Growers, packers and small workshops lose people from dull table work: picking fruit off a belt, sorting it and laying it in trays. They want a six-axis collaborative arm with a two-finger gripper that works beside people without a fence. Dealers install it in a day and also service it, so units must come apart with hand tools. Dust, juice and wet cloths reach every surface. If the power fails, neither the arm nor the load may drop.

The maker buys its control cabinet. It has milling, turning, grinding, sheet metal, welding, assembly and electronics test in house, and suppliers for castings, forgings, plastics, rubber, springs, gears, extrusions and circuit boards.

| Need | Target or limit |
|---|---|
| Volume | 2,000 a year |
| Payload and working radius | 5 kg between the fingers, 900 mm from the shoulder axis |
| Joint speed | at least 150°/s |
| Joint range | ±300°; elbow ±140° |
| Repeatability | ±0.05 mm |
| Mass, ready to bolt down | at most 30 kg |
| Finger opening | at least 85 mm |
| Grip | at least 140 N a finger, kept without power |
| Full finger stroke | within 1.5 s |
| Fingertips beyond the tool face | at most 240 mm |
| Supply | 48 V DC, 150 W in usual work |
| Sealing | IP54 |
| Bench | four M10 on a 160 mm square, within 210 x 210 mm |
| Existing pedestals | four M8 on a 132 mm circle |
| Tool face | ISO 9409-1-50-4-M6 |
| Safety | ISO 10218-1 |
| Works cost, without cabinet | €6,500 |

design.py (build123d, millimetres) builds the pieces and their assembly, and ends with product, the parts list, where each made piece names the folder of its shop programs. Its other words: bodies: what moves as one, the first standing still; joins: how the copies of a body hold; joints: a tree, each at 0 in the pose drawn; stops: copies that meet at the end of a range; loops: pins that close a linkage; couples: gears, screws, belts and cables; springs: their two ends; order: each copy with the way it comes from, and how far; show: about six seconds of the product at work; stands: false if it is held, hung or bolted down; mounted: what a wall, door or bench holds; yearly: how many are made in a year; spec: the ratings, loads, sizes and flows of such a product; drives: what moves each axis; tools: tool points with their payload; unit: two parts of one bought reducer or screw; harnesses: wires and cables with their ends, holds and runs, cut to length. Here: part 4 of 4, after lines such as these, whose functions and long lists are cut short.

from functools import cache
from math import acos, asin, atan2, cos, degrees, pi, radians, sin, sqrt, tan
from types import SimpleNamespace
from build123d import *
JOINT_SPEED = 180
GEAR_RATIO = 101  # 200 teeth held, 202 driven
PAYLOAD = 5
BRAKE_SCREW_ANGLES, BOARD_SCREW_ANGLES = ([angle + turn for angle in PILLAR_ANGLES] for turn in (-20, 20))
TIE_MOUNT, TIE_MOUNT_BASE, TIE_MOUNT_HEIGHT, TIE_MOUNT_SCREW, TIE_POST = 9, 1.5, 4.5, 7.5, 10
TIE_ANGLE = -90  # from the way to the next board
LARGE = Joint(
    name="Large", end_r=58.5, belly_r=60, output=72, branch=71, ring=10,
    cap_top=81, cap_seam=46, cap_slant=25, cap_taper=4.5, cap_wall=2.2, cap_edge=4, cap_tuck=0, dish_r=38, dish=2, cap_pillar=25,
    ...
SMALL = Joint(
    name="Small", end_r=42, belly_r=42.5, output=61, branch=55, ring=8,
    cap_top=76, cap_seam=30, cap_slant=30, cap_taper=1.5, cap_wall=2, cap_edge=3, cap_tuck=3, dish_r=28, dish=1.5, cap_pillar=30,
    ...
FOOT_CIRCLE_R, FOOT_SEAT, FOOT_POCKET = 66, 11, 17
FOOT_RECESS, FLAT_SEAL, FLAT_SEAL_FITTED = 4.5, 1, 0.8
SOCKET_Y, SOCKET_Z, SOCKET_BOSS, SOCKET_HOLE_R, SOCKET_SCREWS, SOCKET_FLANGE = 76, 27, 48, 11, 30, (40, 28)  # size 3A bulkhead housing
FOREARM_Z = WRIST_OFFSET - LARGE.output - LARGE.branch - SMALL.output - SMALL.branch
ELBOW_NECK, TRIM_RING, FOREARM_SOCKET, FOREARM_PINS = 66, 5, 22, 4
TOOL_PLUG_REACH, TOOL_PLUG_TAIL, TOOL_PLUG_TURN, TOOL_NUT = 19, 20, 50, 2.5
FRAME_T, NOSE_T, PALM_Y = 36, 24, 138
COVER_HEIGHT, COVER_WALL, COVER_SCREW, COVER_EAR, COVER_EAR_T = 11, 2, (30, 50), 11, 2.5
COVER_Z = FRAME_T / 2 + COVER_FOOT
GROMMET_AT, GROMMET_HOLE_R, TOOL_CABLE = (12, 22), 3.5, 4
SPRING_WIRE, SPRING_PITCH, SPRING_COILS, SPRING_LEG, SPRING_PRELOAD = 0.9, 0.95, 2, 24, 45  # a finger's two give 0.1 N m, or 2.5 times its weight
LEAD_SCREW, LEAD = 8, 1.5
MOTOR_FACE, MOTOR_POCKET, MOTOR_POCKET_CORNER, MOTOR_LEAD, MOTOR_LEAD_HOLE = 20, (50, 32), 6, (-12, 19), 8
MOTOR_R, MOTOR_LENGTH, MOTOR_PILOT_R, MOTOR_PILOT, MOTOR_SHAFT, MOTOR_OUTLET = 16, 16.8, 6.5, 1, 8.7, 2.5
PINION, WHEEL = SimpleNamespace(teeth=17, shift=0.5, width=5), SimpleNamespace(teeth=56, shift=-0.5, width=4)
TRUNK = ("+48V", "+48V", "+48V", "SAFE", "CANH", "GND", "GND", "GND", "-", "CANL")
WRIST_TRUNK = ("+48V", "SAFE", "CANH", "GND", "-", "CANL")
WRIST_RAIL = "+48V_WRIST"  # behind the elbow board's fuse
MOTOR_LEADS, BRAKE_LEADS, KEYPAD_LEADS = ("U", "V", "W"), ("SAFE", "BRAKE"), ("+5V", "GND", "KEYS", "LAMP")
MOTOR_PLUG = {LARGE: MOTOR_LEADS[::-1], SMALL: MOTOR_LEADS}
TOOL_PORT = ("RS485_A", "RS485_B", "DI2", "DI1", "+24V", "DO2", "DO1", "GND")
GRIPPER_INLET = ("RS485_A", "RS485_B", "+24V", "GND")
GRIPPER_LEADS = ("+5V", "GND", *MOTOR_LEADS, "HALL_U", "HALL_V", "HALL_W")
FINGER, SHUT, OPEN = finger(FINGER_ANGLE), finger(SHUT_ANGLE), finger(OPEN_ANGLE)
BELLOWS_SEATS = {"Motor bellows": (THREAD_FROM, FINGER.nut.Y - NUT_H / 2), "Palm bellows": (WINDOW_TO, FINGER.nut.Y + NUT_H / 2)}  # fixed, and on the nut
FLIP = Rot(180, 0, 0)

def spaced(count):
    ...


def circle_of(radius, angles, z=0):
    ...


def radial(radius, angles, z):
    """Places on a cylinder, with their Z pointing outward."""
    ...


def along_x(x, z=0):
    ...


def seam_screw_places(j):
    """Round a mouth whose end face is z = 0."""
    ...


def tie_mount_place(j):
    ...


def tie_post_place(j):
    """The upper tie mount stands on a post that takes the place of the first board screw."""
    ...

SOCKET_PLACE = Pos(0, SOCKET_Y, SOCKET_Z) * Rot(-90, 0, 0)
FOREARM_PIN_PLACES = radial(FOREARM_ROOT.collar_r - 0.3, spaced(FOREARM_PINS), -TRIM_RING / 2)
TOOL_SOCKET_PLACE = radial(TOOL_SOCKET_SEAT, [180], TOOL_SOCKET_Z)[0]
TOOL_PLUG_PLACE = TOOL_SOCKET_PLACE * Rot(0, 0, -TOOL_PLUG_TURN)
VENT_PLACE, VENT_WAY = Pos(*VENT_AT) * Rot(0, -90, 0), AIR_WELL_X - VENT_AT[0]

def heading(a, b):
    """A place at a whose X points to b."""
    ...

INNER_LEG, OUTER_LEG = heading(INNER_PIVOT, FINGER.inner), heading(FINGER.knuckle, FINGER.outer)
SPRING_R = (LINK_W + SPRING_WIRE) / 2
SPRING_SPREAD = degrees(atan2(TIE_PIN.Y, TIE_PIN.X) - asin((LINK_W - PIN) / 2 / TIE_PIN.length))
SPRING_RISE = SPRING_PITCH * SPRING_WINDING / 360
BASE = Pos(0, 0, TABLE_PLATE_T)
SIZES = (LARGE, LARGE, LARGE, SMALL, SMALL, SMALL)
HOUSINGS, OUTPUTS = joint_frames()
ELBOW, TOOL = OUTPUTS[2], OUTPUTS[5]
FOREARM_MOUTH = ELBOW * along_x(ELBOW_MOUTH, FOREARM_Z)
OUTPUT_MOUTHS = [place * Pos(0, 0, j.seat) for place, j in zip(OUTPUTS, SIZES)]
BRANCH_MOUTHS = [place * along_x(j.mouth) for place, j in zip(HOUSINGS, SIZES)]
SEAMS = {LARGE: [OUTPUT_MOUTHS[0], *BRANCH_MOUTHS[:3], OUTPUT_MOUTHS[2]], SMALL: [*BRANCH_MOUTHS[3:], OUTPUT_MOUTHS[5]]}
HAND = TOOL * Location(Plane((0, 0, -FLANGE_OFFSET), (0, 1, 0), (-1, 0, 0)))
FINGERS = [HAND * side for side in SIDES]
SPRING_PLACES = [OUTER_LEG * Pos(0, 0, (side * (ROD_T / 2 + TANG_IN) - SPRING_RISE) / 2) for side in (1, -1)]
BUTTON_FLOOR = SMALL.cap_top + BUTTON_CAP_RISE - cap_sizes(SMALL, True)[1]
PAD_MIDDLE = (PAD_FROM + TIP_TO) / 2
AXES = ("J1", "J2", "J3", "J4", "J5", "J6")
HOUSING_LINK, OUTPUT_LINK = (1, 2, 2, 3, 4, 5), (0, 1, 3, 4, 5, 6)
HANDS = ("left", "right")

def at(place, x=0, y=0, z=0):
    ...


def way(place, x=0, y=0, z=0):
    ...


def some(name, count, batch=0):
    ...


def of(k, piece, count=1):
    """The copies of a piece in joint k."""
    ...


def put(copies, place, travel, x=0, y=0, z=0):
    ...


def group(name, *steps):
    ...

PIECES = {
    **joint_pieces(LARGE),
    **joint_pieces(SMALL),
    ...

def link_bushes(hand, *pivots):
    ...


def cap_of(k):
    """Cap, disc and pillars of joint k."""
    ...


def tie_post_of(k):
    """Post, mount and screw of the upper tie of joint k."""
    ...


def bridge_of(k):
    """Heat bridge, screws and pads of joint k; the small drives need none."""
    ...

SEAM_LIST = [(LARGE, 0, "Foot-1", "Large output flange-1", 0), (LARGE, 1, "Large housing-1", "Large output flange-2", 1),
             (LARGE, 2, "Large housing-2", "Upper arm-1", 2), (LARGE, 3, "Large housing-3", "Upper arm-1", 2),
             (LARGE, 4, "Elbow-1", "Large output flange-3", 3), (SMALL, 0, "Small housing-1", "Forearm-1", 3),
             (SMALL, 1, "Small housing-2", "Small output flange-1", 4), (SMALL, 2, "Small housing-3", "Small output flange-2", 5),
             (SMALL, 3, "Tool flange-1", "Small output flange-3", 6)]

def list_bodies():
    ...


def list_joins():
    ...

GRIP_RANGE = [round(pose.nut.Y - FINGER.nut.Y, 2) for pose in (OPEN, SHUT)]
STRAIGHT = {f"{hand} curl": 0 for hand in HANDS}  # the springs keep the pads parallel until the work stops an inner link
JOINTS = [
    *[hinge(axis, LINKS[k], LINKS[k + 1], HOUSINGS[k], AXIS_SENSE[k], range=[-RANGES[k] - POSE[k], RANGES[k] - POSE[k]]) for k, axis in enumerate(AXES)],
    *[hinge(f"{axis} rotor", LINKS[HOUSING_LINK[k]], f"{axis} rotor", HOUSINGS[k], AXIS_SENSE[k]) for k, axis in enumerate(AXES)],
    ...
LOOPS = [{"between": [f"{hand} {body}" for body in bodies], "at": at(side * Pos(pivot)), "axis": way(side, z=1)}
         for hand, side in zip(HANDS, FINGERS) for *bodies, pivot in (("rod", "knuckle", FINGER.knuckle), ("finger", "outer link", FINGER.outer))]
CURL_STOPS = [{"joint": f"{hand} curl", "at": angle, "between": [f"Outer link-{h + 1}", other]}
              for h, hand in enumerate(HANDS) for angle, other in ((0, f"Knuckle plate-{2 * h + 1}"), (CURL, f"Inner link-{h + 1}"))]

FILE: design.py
SPRINGS = [{"copy": copy, "from": [f"{hand} outer link", at(side * place, SPRING_LEG, -SPRING_R, SPRING_RISE)],
            "to": [f"{hand} knuckle", at(side * place * Rot(0, 0, SPRING_SPREAD), SPRING_LEG, SPRING_R)]}
           for h, (hand, side) in enumerate(zip(HANDS, FINGERS)) for copy, place in zip(some("Knuckle spring", 2, h), SPRING_PLACES)]
SPRINGS += [{"copy": f"{name}-1", "from": ["tool", at(HAND, y=fixed)], "to": ["drive nut", at(HAND, y=moving)]} for name, (fixed, moving) in BELLOWS_SEATS.items()]


def seam_seal_step(k):
    j, n, *_ = SEAM_LIST[k]
    return {"put": [f"{j.name} seam O-ring-{n + 1}"], "in_place": "opened"}  # closed rubber rings are stretched on, here and below


def joint_steps(k):
    """One joint, built on the bench: motor and gear from the output side, then brake, encoders and board from the cap side."""
    j, axis, frame = SIZES[k], AXES[k], HOUSINGS[k]
    below = lambda copies, travel=130: put(copies, frame, travel, z=-1)
    above = lambda copies, travel=70: put(copies, frame, travel, z=1)
    first = lambda piece: {"put": of(k, piece)}
    front, rear = (list(pair) for pair in zip(of(k, "bearing inner ring", 2), of(k, "bearing outer ring", 2)))
    (low_bush, high_bush), (post, mount, screw) = of(k, "tube bush", 2), tie_post_of(k)
    seam = [spigot for _, _, _, spigot, _ in SEAM_LIST].index(of(k, "output flange")[0])
    return [
        group(f"{axis} rotor", first("rotor shaft"), above(of(k, "rotor")), below(front, 50), above(rear)),
        group(f"{axis} front plate", first("front plate"), above(of(k, "shaft seal"), 20), above(of(k, "wave washer"), 20)),
        group(f"{axis} gear", {"put": of(k, "flexspline") + of(k, "circular spline") + of(k, "wave generator")},
              above(of(k, "brim O-ring"), 5), below(of(k, "output O-ring"), 5)),
        group(f"{axis} output", first("output flange"), above(of(k, "output tube"), 20), above(of(k, "nose seal"), 135), put([f"Key pin-{seam + 1}"], OUTPUTS[k], 12, x=1),
              seam_seal_step(seam), below([low_bush], 20), above([high_bush], 20), below([f"Tie mount-{k + 1}"], 20), below([f"Tie mount screw-{k + 1}"], 20)),
        group(f"{axis} encoder hub", first("encoder hub"), above(of(k, "tube bearing inner ring") + of(k, "tube bearing outer ring"), 10),
              above(of(k, "motor encoder ring"), 10)),
        group(f"{axis} board carrier", first("board carrier"), above(some("Board dowel", 2, k), 15), above(some("Board pillar", 3, k), 15)),
        group(axis, first("housing"), below(of(k, "stator")), below([f"@{axis} rotor"]), below([f"@{axis} front plate"]),
              below([f"@{axis} gear"]), below(of(k, "gear screw", j.gear_screws)), below(of(k, "circlip"), 20), below(of(k, "rim seal"), 20),
              below([f"@{axis} output"], 150), below(of(k, "output screw", j.output_screws), 40),
              above(of(k, "brake body") + of(k, "brake disc")), above([f"@{axis} encoder hub"]), put([f"Hub set screw-{k + 1}"], frame, 60, x=-1),
              above([f"@{axis} board carrier"]), above(some("Brake screw", 3, k)), *map(above, bridge_of(k)),
              above(of(k, "drive board")), above(some("Board screw", 2, k) + [post]),
              above(of(k, "output encoder ring")), put([f"Ring set screw-{k + 1}"], frame, 60, x=-1), above([mount]), above([screw]), above(cap_of(k)[2])),
    ]


def seam_steps(k):
    """The radial screws of a seam, and the rubber band stretched over them."""
    j, n, *_ = SEAM_LIST[k]
    screws = zip(some(f"{j.name} seam screw", j.seam_screws, n), seam_screw_places(j))
    return [*[put([screw], SEAMS[j][n] * place, 14, z=1) for screw, place in screws], {"put": [f"{j.name} seam ring-{n + 1}"], "in_place": "opened"}]


def cap_steps(k):
    cap, disc, _ = cap_of(k)
    return [put(copies, HOUSINGS[k], 85, z=1) for copies in (of(k, "cap gasket"), ["@button cap"] if k == 5 else cap, some("Cap screw", 3, k), disc)]


def gripper_steps():
    front = lambda copies, travel=45: put(copies, HAND, travel, z=1)
    rear = lambda copies, travel=45: put(copies, HAND, travel, z=-1)
    top = lambda copies, travel=90: put(copies, HAND, travel, y=-1)
    near, far = (list(pair) for pair in zip(some("Thrust bearing shaft ring", 2), some("Thrust bearing housing ring", 2)))
    groups, fingers = [group("front cover", {"put": ["Gripper front cover-1"]}, front(["Grommet-1", "Light pipe-1"], 8))], []  # the grommet comes with its cable
    plate_bearing, frame_bearing = (list(pair) for pair in zip(some("Countershaft bearing inner ring", 2), some("Countershaft bearing outer ring", 2)))
    groups += [group("lead screw", {"put": ["Lead screw-1"]}, top(["Screw bearing inner ring-1", "Screw bearing outer ring-1"], 15), top(["Gear wheel-2"], 15)),
               group("countershaft", {"put": ["Countershaft-1"]}, top(["Gear wheel-1"], 15)),
               group("gripper motor", {"put": ["Gripper motor-1", "Gripper motor output-1"]},
                     *[put(copies, HAND, 15, y=1) for copies in (["Motor plate-1"], some("Gripper motor screw", 3), plate_bearing, ["Motor pinion-1"])])]
    for h, (hand, side) in enumerate(zip(HANDS, FINGERS)):
        from_both = lambda copies: [put(copies[::2], side, 8, z=1), put(copies[1::2], side, 8, z=-1)]
        near_plate, far_plate = some("Knuckle plate", 2, h)
        groups += [group(f"{hand} drive rod", {"put": [f"Drive rod-{h + 1}"]}, *from_both(some("Rod bush", 2, h)), *from_both(some("Knuckle spring", 2, h))),
                   group(f"{hand} inner link", {"put": [f"Inner link-{h + 1}"]}, *from_both(link_bushes(h, 0, 3))),
                   group(f"{hand} outer link", {"put": [f"Outer link-{h + 1}"]}, *from_both(link_bushes(h, 4, 5))),
                   group(f"{hand} knuckle", {"put": [far_plate]}, put([f"Tie pin-{h + 1}"], side, 8, z=1), put([near_plate], side, 8, z=1),
                         *from_both(link_bushes(h, 1, 2)))]
        groups.append(group(f"{hand} finger", {"put": [f"Finger carrier-{h + 1}"]}, put([f"Fingertip-{h + 1}"], side, 20, y=1),
                            put(some("Fingertip screw", 2, h), side, 30, x=1), put([f"Finger pad-{h + 1}"], side, 5, x=-1)))
        fingers += [put([f"@{hand} drive rod"], side * heading(FINGER.nut, FINGER.knuckle), 40, x=1),
                    put([f"@{hand} knuckle"], side * OUTER_LEG * Rot(0, 0, SPRING_SPREAD), 30, x=1), put([f"@{hand} outer link"], side * OUTER_LEG, 35, x=1),
                    put([f"@{hand} inner link"], side, 45, y=1), put([f"@{hand} finger"], side, 30, y=1)]
    return [*groups, group(
        "gripper", {"put": ["Gripper frame-1"]}, top(some("Motor plate dowel", 2)), top(frame_bearing),
        top(near), rear(["Drive nut-1"]), rear(["Palm bellows-1"]), top(["Motor bellows-1"]),
        top(["@lead screw"], 105), put(far, HAND, 45, y=1), put(["Lock nut-1"], HAND, 45, y=1),
        top(["@countershaft"]), top(["@gripper motor"]), top(some("Motor plate screw", 2)), top(["Motor boot-1"], 15),
        put(["Gripper vent-1"], HAND * VENT_PLACE, 15, z=1), put(["Palm pad-1"], HAND, 5, y=1), front(some("Nose screw", 2)),
        *fingers, rear(some("Nut pin", 2)), front(some("Pivot pin", 10)), put(some("Pin clip", 10), HAND, 6, y=1),
        front(some("Gripper board spacer", 3)), front(["Gripper board-1"]), front(some("Gripper board screw", 3)),
        front(["Gripper cover gasket-1"]), front(["@front cover"]), front(some("Gripper cover screw", 2)),
        rear(["Gripper cover gasket-2"]), rear(["Gripper rear cover-1"]), rear(some("Gripper cover screw", 2, 1)))]


ORDER = [
    *[step for k in range(6) for step in joint_steps(k)],
    *gripper_steps(),
    group("upper arm", {"put": ["Upper arm-1"]}, put(["Key pin-3", "Key pin-4"], BRANCH_MOUTHS[1], 12, x=1), seam_seal_step(2), seam_seal_step(3)),
    group("forearm", {"put": ["Elbow-1"]}, put(["Forearm-1"], FOREARM_MOUTH, 30, z=1),
          *[put([pin], FOREARM_MOUTH * place, 12, z=1) for pin, place in zip(some("Forearm pin", FOREARM_PINS), FOREARM_PIN_PLACES)],
          {"put": ["Trim ring-1"], "in_place": "opened"}, put(["Key pin-6"], BRANCH_MOUTHS[3], 12, x=1), seam_seal_step(5)),
    group("tool flange", {"put": ["Tool flange-1"]}, *[put([copy], TOOL * TOOL_SOCKET_PLACE, 15, z=1) for copy in ("Tool socket-1", "Tool socket nut-1")],
          *[put(copies, TOOL, 45, z=1) for copies in (some("Tool board pillar", 2), ["Tool board-1"], some("Tool board screw", 2))]),
    group("button cap", {"put": ["Tall cap-1"]}, put(["Button pad-1"], HOUSINGS[5], 10, z=1)),
    group("adapter", {"put": ["Gripper adapter-1"]}, put(["Adapter dowel-1"], HAND, 15, y=-1)),
    group("table plate", {"put": ["Table plate-1"]}, put(some("Foot dowel", 2), BASE, 15, z=1)),
    {"put": ["@J1"]},
    put(["@J2"], BRANCH_MOUTHS[0], 30, z=1), *seam_steps(1),
    put(["Foot-1"], BASE, 30, z=-1), *seam_steps(0),
    put(["Socket gasket-1"], BASE, 10, y=1), put(["Supply socket-1"], BASE, 20, y=1), put(some("Socket screw", 2), BASE, 45, y=1),
    put(["Foot gasket-1"], BASE, 10, z=-1), put(["Foot cover-1"], BASE, 10, z=-1), put(some("Foot cover screw", 4), BASE, 15, z=-1),
    put(["@table plate"], BASE, 15, z=-1),
    *[{"put": [screw], "path": [way(place, z=30), way(place, x=90)]} for screw, place in zip(some("Foot screw", 4), circle_of(FOOT_CIRCLE_R, spaced(4)))],
    put(["@upper arm"], BRANCH_MOUTHS[1], 30, z=1), *seam_steps(2),
    put(["@J3"], BRANCH_MOUTHS[2], 30, z=-1), *seam_steps(3),
    put(["@forearm"], OUTPUT_MOUTHS[2], 30, z=-1), *seam_steps(4),
    put(["@J4"], BRANCH_MOUTHS[3], 30, z=-1), *seam_steps(5),
    put(["@J5"], BRANCH_MOUTHS[4], 30, z=-1), *seam_steps(6),
    put(["@J6"], BRANCH_MOUTHS[5], 30, z=-1), *seam_steps(7),
    put(["@tool flange"], TOOL, 30, z=-1), *seam_steps(8),
    *[step for k in range(6) for step in cap_steps(k)],
    put(["@adapter"], HAND, 15, y=1), put(some("Adapter screw", 4), HAND, 25, y=1), put(["@gripper"], HAND, 20, y=1),
    put(some("Ear screw", 2), HAND, 15, x=1), put(some("Ear screw", 2, 1), HAND, 15, x=-1),
    put(["Tool plug-1"], TOOL * TOOL_SOCKET_PLACE, 12, z=1),
]

# ================================================================ wiring
# The cabinet is not part of this design. It must hold the mains supply, the braking resistor, the first CAN terminator, the safety relay and two fuses.
# 48 V, 3 A in the mean and 15 A at most, behind the cabinet's 15 A fuse: from the supply socket to J1, J2 and J3 on three AWG20 wires and 6 A contacts a pole.
#   The wrist and the tool board hang on one such wire and contact a pole, behind the 5 A fuse of J3's board, socket J5.
# SAFE, 48 V 1.2 A, behind the safety relay and its 1.6 A fuse: a wire of its own in the trunk. It feeds the brake coils and wakes the gate drivers.
#   The stop button opens SAFE and the 48 V contactors: all gates go off and the spring brakes close, whatever the motors feed back into the 48 V.
#   To free a trapped person, SAFE alone is switched on, and one brake at a time is opened from the pendant or the keypad.
# CAN FD: CANH and CANL are twisted to a pair, 40 turns a metre, before each trunk is bundled; the second terminator is on the tool board.
# 5 V 0.6 A and 3.3 V 0.3 A: made on each board.  24 V 1.5 A: made and fused on the tool board, for the tool socket.
# Motors: a three-phase bridge on each drive board, socket J3.  Brakes: a low-side switch on the same board, socket J4.
#   A large motor takes 12.4 A at rated torque and 18 A for a second at peak (MR30, 15 A and 30 A); a small one 2.7 A and 6 A (Nano-Fit, 6 A).
# Encoders: a reader chip on each face of the drive board, with no cable.  Keypad: socket J5 of the last drive board.
# Gripper: 24 V and RS-485 by the tool cable; its motor and Hall sensors are on socket J2 of the gripper board.
#   Its bridge gives 5 A for 0.2 s to set the full grip, which draws 1.5 A from the tool socket.
CENTRE_SOCKET, EDGE_SOCKET, WRIST_SOCKET = "J1", "J2", "J5"
TIED_AT, LOOP_STEP = TIE_MOUNT_HEIGHT + 2.6, 45
TRUNK_AMPS, SAFE_AMPS = (15, 15, 10, 5, 4, 2.5, 1), 1.2
TRUNK_WIRES = {"+48V": "AWG20 red", "GND": "AWG20 black", "SAFE": "AWG24 orange", "CANH": "AWG24 yellow", "CANL": "AWG24 green"}
LEADS = {
    LARGE: SimpleNamespace(
        bend=[(12, 72), (2, 68), (0, 58)], onward=[(33, -22, -75)], onward_length=115,
        centre=[(23, 26, 71), (28, 33, 65), (22, 37, 59.5)], centre_length=42, edge=[(36, -2, 58), (42, 3, 54), (48, 2, 44), (62, 0, 41)],
        motor=[(-39, 0, 32), (-41, 3, 50), (-39, 5, 60), (-34, 1, 60)], motor_length=60, motor_wire="AWG16", motor_amps=12.4, pitch=2.2,
        brake=[(-43, 12, 42), (-45, 7, 52), (-45, 7, 64), (-43, 11, 69)], brake_length=58),
    SMALL: SimpleNamespace(
        bend=[(2, 59), (0, 48)], onward=[(21, -15, -65)], onward_length=110,
        centre=[(15, 19, 63), (11, 26, 68), (2, 26, 68)], centre_length=40, edge=[(22, -13, 67), (28, -6, 66), (31, 0, 55), (31.5, 0, 38), (42, 0, 28)],
        motor=[(-22, 0, 12.5), (-29, 0, 15), (-32, 0, 28), (-32, -2, 50), (-27, -12, 65), (-18, -21, 68)], motor_length=98, motor_wire="AWG20", motor_amps=2.7, pitch=1.5,
        brake=[(-33, 8, 32), (-32, 4.5, 45), (-27, 14, 59)], brake_length=62),
}
SERVICE_LOOPS = [(360, 14, 22, 450)] * 3 + [(280, 12, 20, 450)] * 2 + [(325, 15, 14, 585)]  # length from tie to tie; first radius, depth and turn of the loop
WRIST_LEAD = 105, [(20, 26, 72), (15, 35, 70), (0, 34, 68), (-20, 26, 66), (-33, 25, 63), (-36, 31, 60)]


def points(place, corners):
    return [at(place, *corner) for corner in corners]


def board_end(k, socket, **more):
    return {"board": of(k, "drive board")[0], "ref": socket, **more}


def lead_end(copy, place, pitch):
    """Wires that leave a bought unit along the Z of a place, side by side along its Y."""
    return {"on": copy, "by": "lead", "at": at(place), "out": way(place, z=1), "row": way(place, y=1), "pitch": pitch}


def harness(name, after, ends, runs, nets, wires, amps, **more):
    return {"name": name, "after": after, "ends": dict(zip("ab", ends)), "runs": runs, **more,
            "wires": [[net, f"a.{pin}", f"b.{pin}", *wire] for pin, (net, *wire) in enumerate(zip(nets, wires, amps), 1) if net != "-"]}


def run(length, place, corners):
    return [["a", length, *points(place, corners), "b"]]


def trunk(n, after, ends, runs, **holds):
    stations, nets = ("foot", *AXES, "tool"), TRUNK if n < 3 else WRIST_TRUNK
    wires = [f"{TRUNK_WIRES.get(net)} PTFE flex" for net in nets]
    share = round(TRUNK_AMPS[n] / nets.count("GND"), 1)
    amps = [{"+48V": share, "GND": share, "SAFE": SAFE_AMPS}.get(net, 0.05) for net in nets]
    nets = (f"{WRIST_RAIL}>+48V", *nets[1:]) if n == 3 else nets
    runs = [leg if leg[-1] == "tie" else {"via": leg, "cover": "braid"} for leg in runs]  # loose where it turns; the braid runs on under each tie
    return harness(f"Trunk {stations[n]} to {stations[n + 1]}", after, ends, runs, nets, wires, amps, holds=holds)


def service_loop(k):
    """Winds round the axis from the tube's mouth to the tie on the output flange, and opens and closes as the joint turns.
    With it a full turn twists the wires by 1000 degrees a metre in a large joint and 1300 in a small one; the thickest bear 1480."""
    j, (_, first_r, depth, turn) = SIZES[k], SERVICE_LOOPS[k]
    shares = [turned / turn for turned in range(0, turn, LOOP_STEP)]
    return [at(OUTPUT_MOUTHS[k] * Rot(0, 0, TIE_ANGLE - (1 - share) * turn), first_r + share * (j.tie_r - first_r), 0, share * (depth - TIED_AT) - depth) for share in shares]


def tied_trunk(n, k, far_end, onward, **holds):
    """Part of joint k, threaded on the bench. It is free in the tube and the service loop, between a tie over the board and one on the output flange."""
    j, frame, lower_mount = SIZES[k], HOUSINGS[k], OUTPUTS[k] * tie_mount_place(SIZES[k])
    leads, mount, (_, upper_mount, screw) = LEADS[j], frame * tie_post_place(j), tie_post_of(k)
    socket, length, lead = (WRIST_SOCKET, *WRIST_LEAD) if k == 2 else (CENTRE_SOCKET, leads.centre_length, leads.centre)
    post = {"tie": upper_mount, "at": at(mount, z=TIED_AT), "along": way(mount, y=-1)}
    tie = {"tie": f"Tie mount-{k + 1}", "at": at(lower_mount, z=TIED_AT), "along": way(lower_mount, y=-1)}
    tube = points(frame * Rot(0, 0, BOARD_SCREW_ANGLES[0]), [(r, 0, z) for r, z in (*leads.bend, (0, j.pad), (0, j.tube_start))])
    runs = [["a", length, *points(frame, lead[::-1]), "post"], ["post", SERVICE_LOOPS[k][0], *tube, *service_loop(k), "tie"], *onward]
    return trunk(n, screw, [board_end(k, socket, fitted_in_place=True), far_end], runs, post=post, tie=tie, **holds)


def taped(link, k, **more):
    """In the spigot that enters the branch of joint k."""
    return {"by": "tape", "on": link, "at": at(BRANCH_MOUTHS[k], SIZES[k].spigot_bore_r - 3), "along": way(BRANCH_MOUTHS[k], z=1), **more}


def to_edge(k):
    return points(HOUSINGS[k], LEADS[SIZES[k]].edge[::-1])


def to_next(k, neighbour):
    """From the tie on the output flange of joint k to the board of the joint that sits on it."""
    leads = LEADS[SIZES[k]]
    return [["tie", leads.onward_length, *points(OUTPUTS[k], leads.onward), *to_edge(neighbour), "b"]]

def joint_leads(k):
    j, frame, board = SIZES[k], HOUSINGS[k], of(k, "drive board")[0]
    leads = LEADS[j]
    motor = lead_end(of(k, "stator")[0], frame * Pos(j.lead_x, 0, j.stack_to + j.end_turns), leads.pitch)
    brake = lead_end(of(k, "brake body")[0], frame * radial(j.brake_r, [160], j.brake_top - 6)[0], 1.3)
    return [harness(f"{AXES[k]} motor leads", board, [motor, board_end(k, "J3", fitted_in_place=True)], run(leads.motor_length, frame, leads.motor), MOTOR_PLUG[j],
                    [f"{leads.motor_wire} {colour} PTFE" for colour in ("red", "white", "blue")], [leads.motor_amps] * 3),
            harness(f"{AXES[k]} brake leads", board, [brake, board_end(k, "J4")], run(leads.brake_length, frame, leads.brake), BRAKE_LEADS,
                    ["AWG26 orange silicone", "AWG26 grey silicone"], [0.2] * 2)]


COLOURS = ("white", "brown", "green", "yellow", "grey", "pink", "blue", "red")  # DIN 47100
FINE_WIRES = [f"AWG26 {colour} PTFE" for colour in COLOURS]
PORT_AMPS = [1.5 if net in ("+24V", "GND") else 0.05 for net in TOOL_PORT]
CABLE_PINS = [TOOL_PORT.index(net) + 1 for net in GRIPPER_INLET]
GRIPPER_WIRES = [f"AWG{22 if net in MOTOR_LEADS else 26} {colour} PTFE" for net, colour in zip(GRIPPER_LEADS, COLOURS)]
CABLE_ENTRY = HAND * Pos(*GROMMET_AT, COVER_Z + COVER_HEIGHT - COVER_WALL / 2)
PLUG_TAIL = TOOL * TOOL_PLUG_PLACE * along_x(TOOL_PLUG_TAIL, TOOL_PLUG_REACH)
SUPPLY_BACK = BASE * SOCKET_PLACE * Pos(0, 0, FLAT_SEAL_FITTED - 8) * FLIP
SUPPLY_END = {"on": "Supply socket-1", "by": "ferrule", "at": at(SUPPLY_BACK), "out": way(SUPPLY_BACK, z=1),
              "pins": {str(k + 1): at(SUPPLY_BACK, 4 * (k % 4 - 1.5), 4 * (k // 4 - 1)) for k, net in enumerate(TRUNK) if net != "-"}}
HARNESSES = [
    *[leads for k in range(6) for leads in joint_leads(k)],
    tied_trunk(0, 0, SUPPLY_END, [["tie", 80, *points(OUTPUTS[0], [(33, -22, -77)]), "wall", 115, *points(BASE, [(38, 2, 18), (10, 15, 20), (0, 40, SOCKET_Z)]), "b"]],
               wall={"by": "tape", "on": "Foot-1", "at": at(BASE, 49.8, 0, 42), "along": way(BASE, z=-1), "after": "Supply socket-1"}),
    tied_trunk(1, 1, board_end(0, EDGE_SOCKET, after="@J2"), to_next(1, 0)),
    trunk(2, "Key pin-4", [board_end(1, EDGE_SOCKET, after="@upper arm"), board_end(2, EDGE_SOCKET, after="@J3")],
          [["a", 90, *to_edge(1)[::-1], "low"], ["low", 285, "high"], ["high", 90, *to_edge(2), "b"]],
          low=taped("Upper arm-1", 1), high=taped("Upper arm-1", 2)),
    tied_trunk(3, 2, board_end(3, EDGE_SOCKET, after="@J4"),
               [["tie", 345, *points(ELBOW, [(31, -23, -77), (40, -8, -90), (52, 0, FOREARM_Z + 8), (100, 0, FOREARM_Z)]), "wrist"], ["wrist", 90, *to_edge(3), "b"]],
               wrist=taped("Forearm-1", 3, after="@forearm")),
    *[tied_trunk(k + 1, k, board_end(k + 1, EDGE_SOCKET, after=f"@{AXES[k + 1]}"), to_next(k, k + 1)) for k in (3, 4)],
    tied_trunk(6, 5, {"board": "Tool board-1", "ref": "J1"}, [["tie", 62, *points(TOOL, [(20, -20, -65), (29, -13, -72), (24, -9, -80)]), "b"]]),
    harness("Keypad leads", "Small cap gasket-3", [lead_end("Button pad-1", HOUSINGS[5] * Pos(0, 0, BUTTON_FLOOR - 3) * FLIP, 1), board_end(5, "J5")],
            run(90, HOUSINGS[5], [(4, -8, 76), (18, -10, 76), (20, 2, 76), (10, 14, 74), (11, 23, 60)]), KEYPAD_LEADS, FINE_WIRES, [0.05] * 4),
    harness("Tool socket leads", "Tool board-1",
            [lead_end("Tool socket-1", TOOL * TOOL_SOCKET_PLACE * Pos(0, 0, -8) * FLIP, 0.9), {"board": "Tool board-1", "ref": "J2", "fitted_in_place": True}],
            run(38, TOOL, [(-23, 0, -79), (-20, 4, -70), (-16, 10, -71)]), TOOL_PORT, FINE_WIRES, PORT_AMPS),
    harness("Gripper motor leads", "Gripper board-1",
            [lead_end("Gripper motor-1", HAND * Pos(0, MOTOR_FACE - MOTOR_OUTLET) * Rot(0, -50, 0) * Pos(0, 0, MOTOR_R) * Rot(0, 0, 90), 1.2),
             {"board": "Gripper board-1", "ref": "J2", "fitted_in_place": True}],
            run(32, HAND, [(*MOTOR_LEAD, FRAME_T / 2)]), GRIPPER_LEADS, GRIPPER_WIRES, [1.9 if net in MOTOR_LEADS else 0.02 for net in GRIPPER_LEADS]),
    {"name": "Tool cable", "after": "Gripper board screw-3",
     "ends": {"plug": {"on": "Tool socket-1", "drawn": "Tool plug-1", "by": "M8 8", "at": at(PLUG_TAIL), "out": way(PLUG_TAIL, z=1), "after": "Tool plug-1"},
              "jacket": {"on": "Grommet-1", "by": "strip", "at": at(CABLE_ENTRY), "along": way(CABLE_ENTRY, z=-1)},
              "board": {"board": "Gripper board-1", "ref": "J1", "fitted_in_place": True}},
     "runs": [["plug", 63, *points(HAND, [(25, 5, 58), (18, 20, 50)]), "jacket", 53, *points(HAND, [(4, 25, 22), (-3, 21, 23), (4, 16, 23), (10, 19, 23)]), "board"]],
     "cables": [{"kind": "4x0.14 cable", "d": TOOL_CABLE, "from": "plug", "to": "jacket",
                 "cores": [[TOOL_PORT[pin - 1], str(pin), str(pin), COLOURS[pin - 1], PORT_AMPS[pin - 1]] for pin in CABLE_PINS]}],
     "wires": [[TOOL_PORT[pin - 1], f"jacket.{pin}", f"board.{n}", f"0.14 mm2 {COLOURS[pin - 1]}", PORT_AMPS[pin - 1]] for n, pin in enumerate(CABLE_PINS, 1)]},
]

product = {
    "name": "Six-axis collaborative robot arm with two-finger gripper",
    "yearly": 2000,
    "pieces": PIECES,
    "bodies": list_bodies(),
    "joins": list_joins(),
    "joints": JOINTS,
    "loops": LOOPS,
    "stops": [{"joint": "grip", "at": GRIP_RANGE[0], "between": ["Drive nut-1", "Gripper frame-1"]},
              {"joint": "grip", "at": GRIP_RANGE[1], "between": ["Finger pad-1", "Finger pad-2"]}, *CURL_STOPS],
    "springs": SPRINGS,
    "couples": [*[{"follows": f"{axis} rotor", "drive": axis, "ratio": GEAR_RATIO if OUTPUT_LINK[k] > HOUSING_LINK[k] else -GEAR_RATIO,
                   "between": of(k, "wave generator") + of(k, "circular spline" if OUTPUT_LINK[k] > HOUSING_LINK[k] else "flexspline"), "unit": True} for k, axis in enumerate(AXES)],
                {"follows": "grip", "drive": "lead screw", "ratio": -LEAD / 360, "between": ["Drive nut-1", "Lead screw-1"]},
                {"follows": "countershaft", "drive": "lead screw", "ratio": -WHEEL.teeth / PINION.teeth, "between": ["Countershaft-1", "Gear wheel-2"]},
                {"follows": "gripper rotor", "drive": "countershaft", "ratio": -WHEEL.teeth / PINION.teeth, "between": ["Motor pinion-1", "Gear wheel-1"]}],
    "drives": [*[{"joint": axis, "by": of(k, "stator") + of(k, "rotor"), "rated": SIZES[k].rated, "peak": SIZES[k].peak, "speed": JOINT_SPEED, "brake": True}
                 for k, axis in enumerate(AXES)],
               {"joint": "lead screw", "by": ["Gripper motor-1", "Gripper motor output-1"], "rated": 0.35, "peak": 0.9, "speed": 5400}],  # the screw's 16 turns end at the stops of "grip"
    "tools": [{"on": "Gripper frame-1", "at": at(HAND, y=FINGER.inner.Y + PAD_MIDDLE), "payload_kg": PAYLOAD}],  # between the pads
    "harnesses": HARNESSES,
    "order": ORDER,
    "show": [{"move": {"J1": -30, "J2": 25, "J3": 25, "J4": -14, "J6": 45}, "seconds": 1.5},
             {"move": {"lead screw": -3000, **STRAIGHT}, "seconds": 0.8},
             {"move": {"J1": 10, "J2": 5, "J3": 15, "J4": 16, "J5": 30, "J6": 0}, "seconds": 1},
             {"move": {"J1": 50, "J2": 30, "J3": 15, "J4": -9, "J5": 0, "J6": -60}, "seconds": 1},
             {"move": {"lead screw": 1000, **STRAIGHT}, "seconds": 0.8},
             {"move": {"J1": 0, "J2": 0, "J3": 0, "J4": 0, "J6": 0, "lead screw": 0, **STRAIGHT}, "seconds": 1.2}],
    "stands": False,
    "mounted": ["Table plate-1"],
    "spec": {"grams": 26500,
             "volts": 48, "watts": 150, "ip": 54,  # in the gripper, gaskets, a boot and two bellows seal the board, the motor and the screw
             "mates": [["Tool flange-1", "PCD 50"], ["Foot-1", "PCD 132"]]},
}
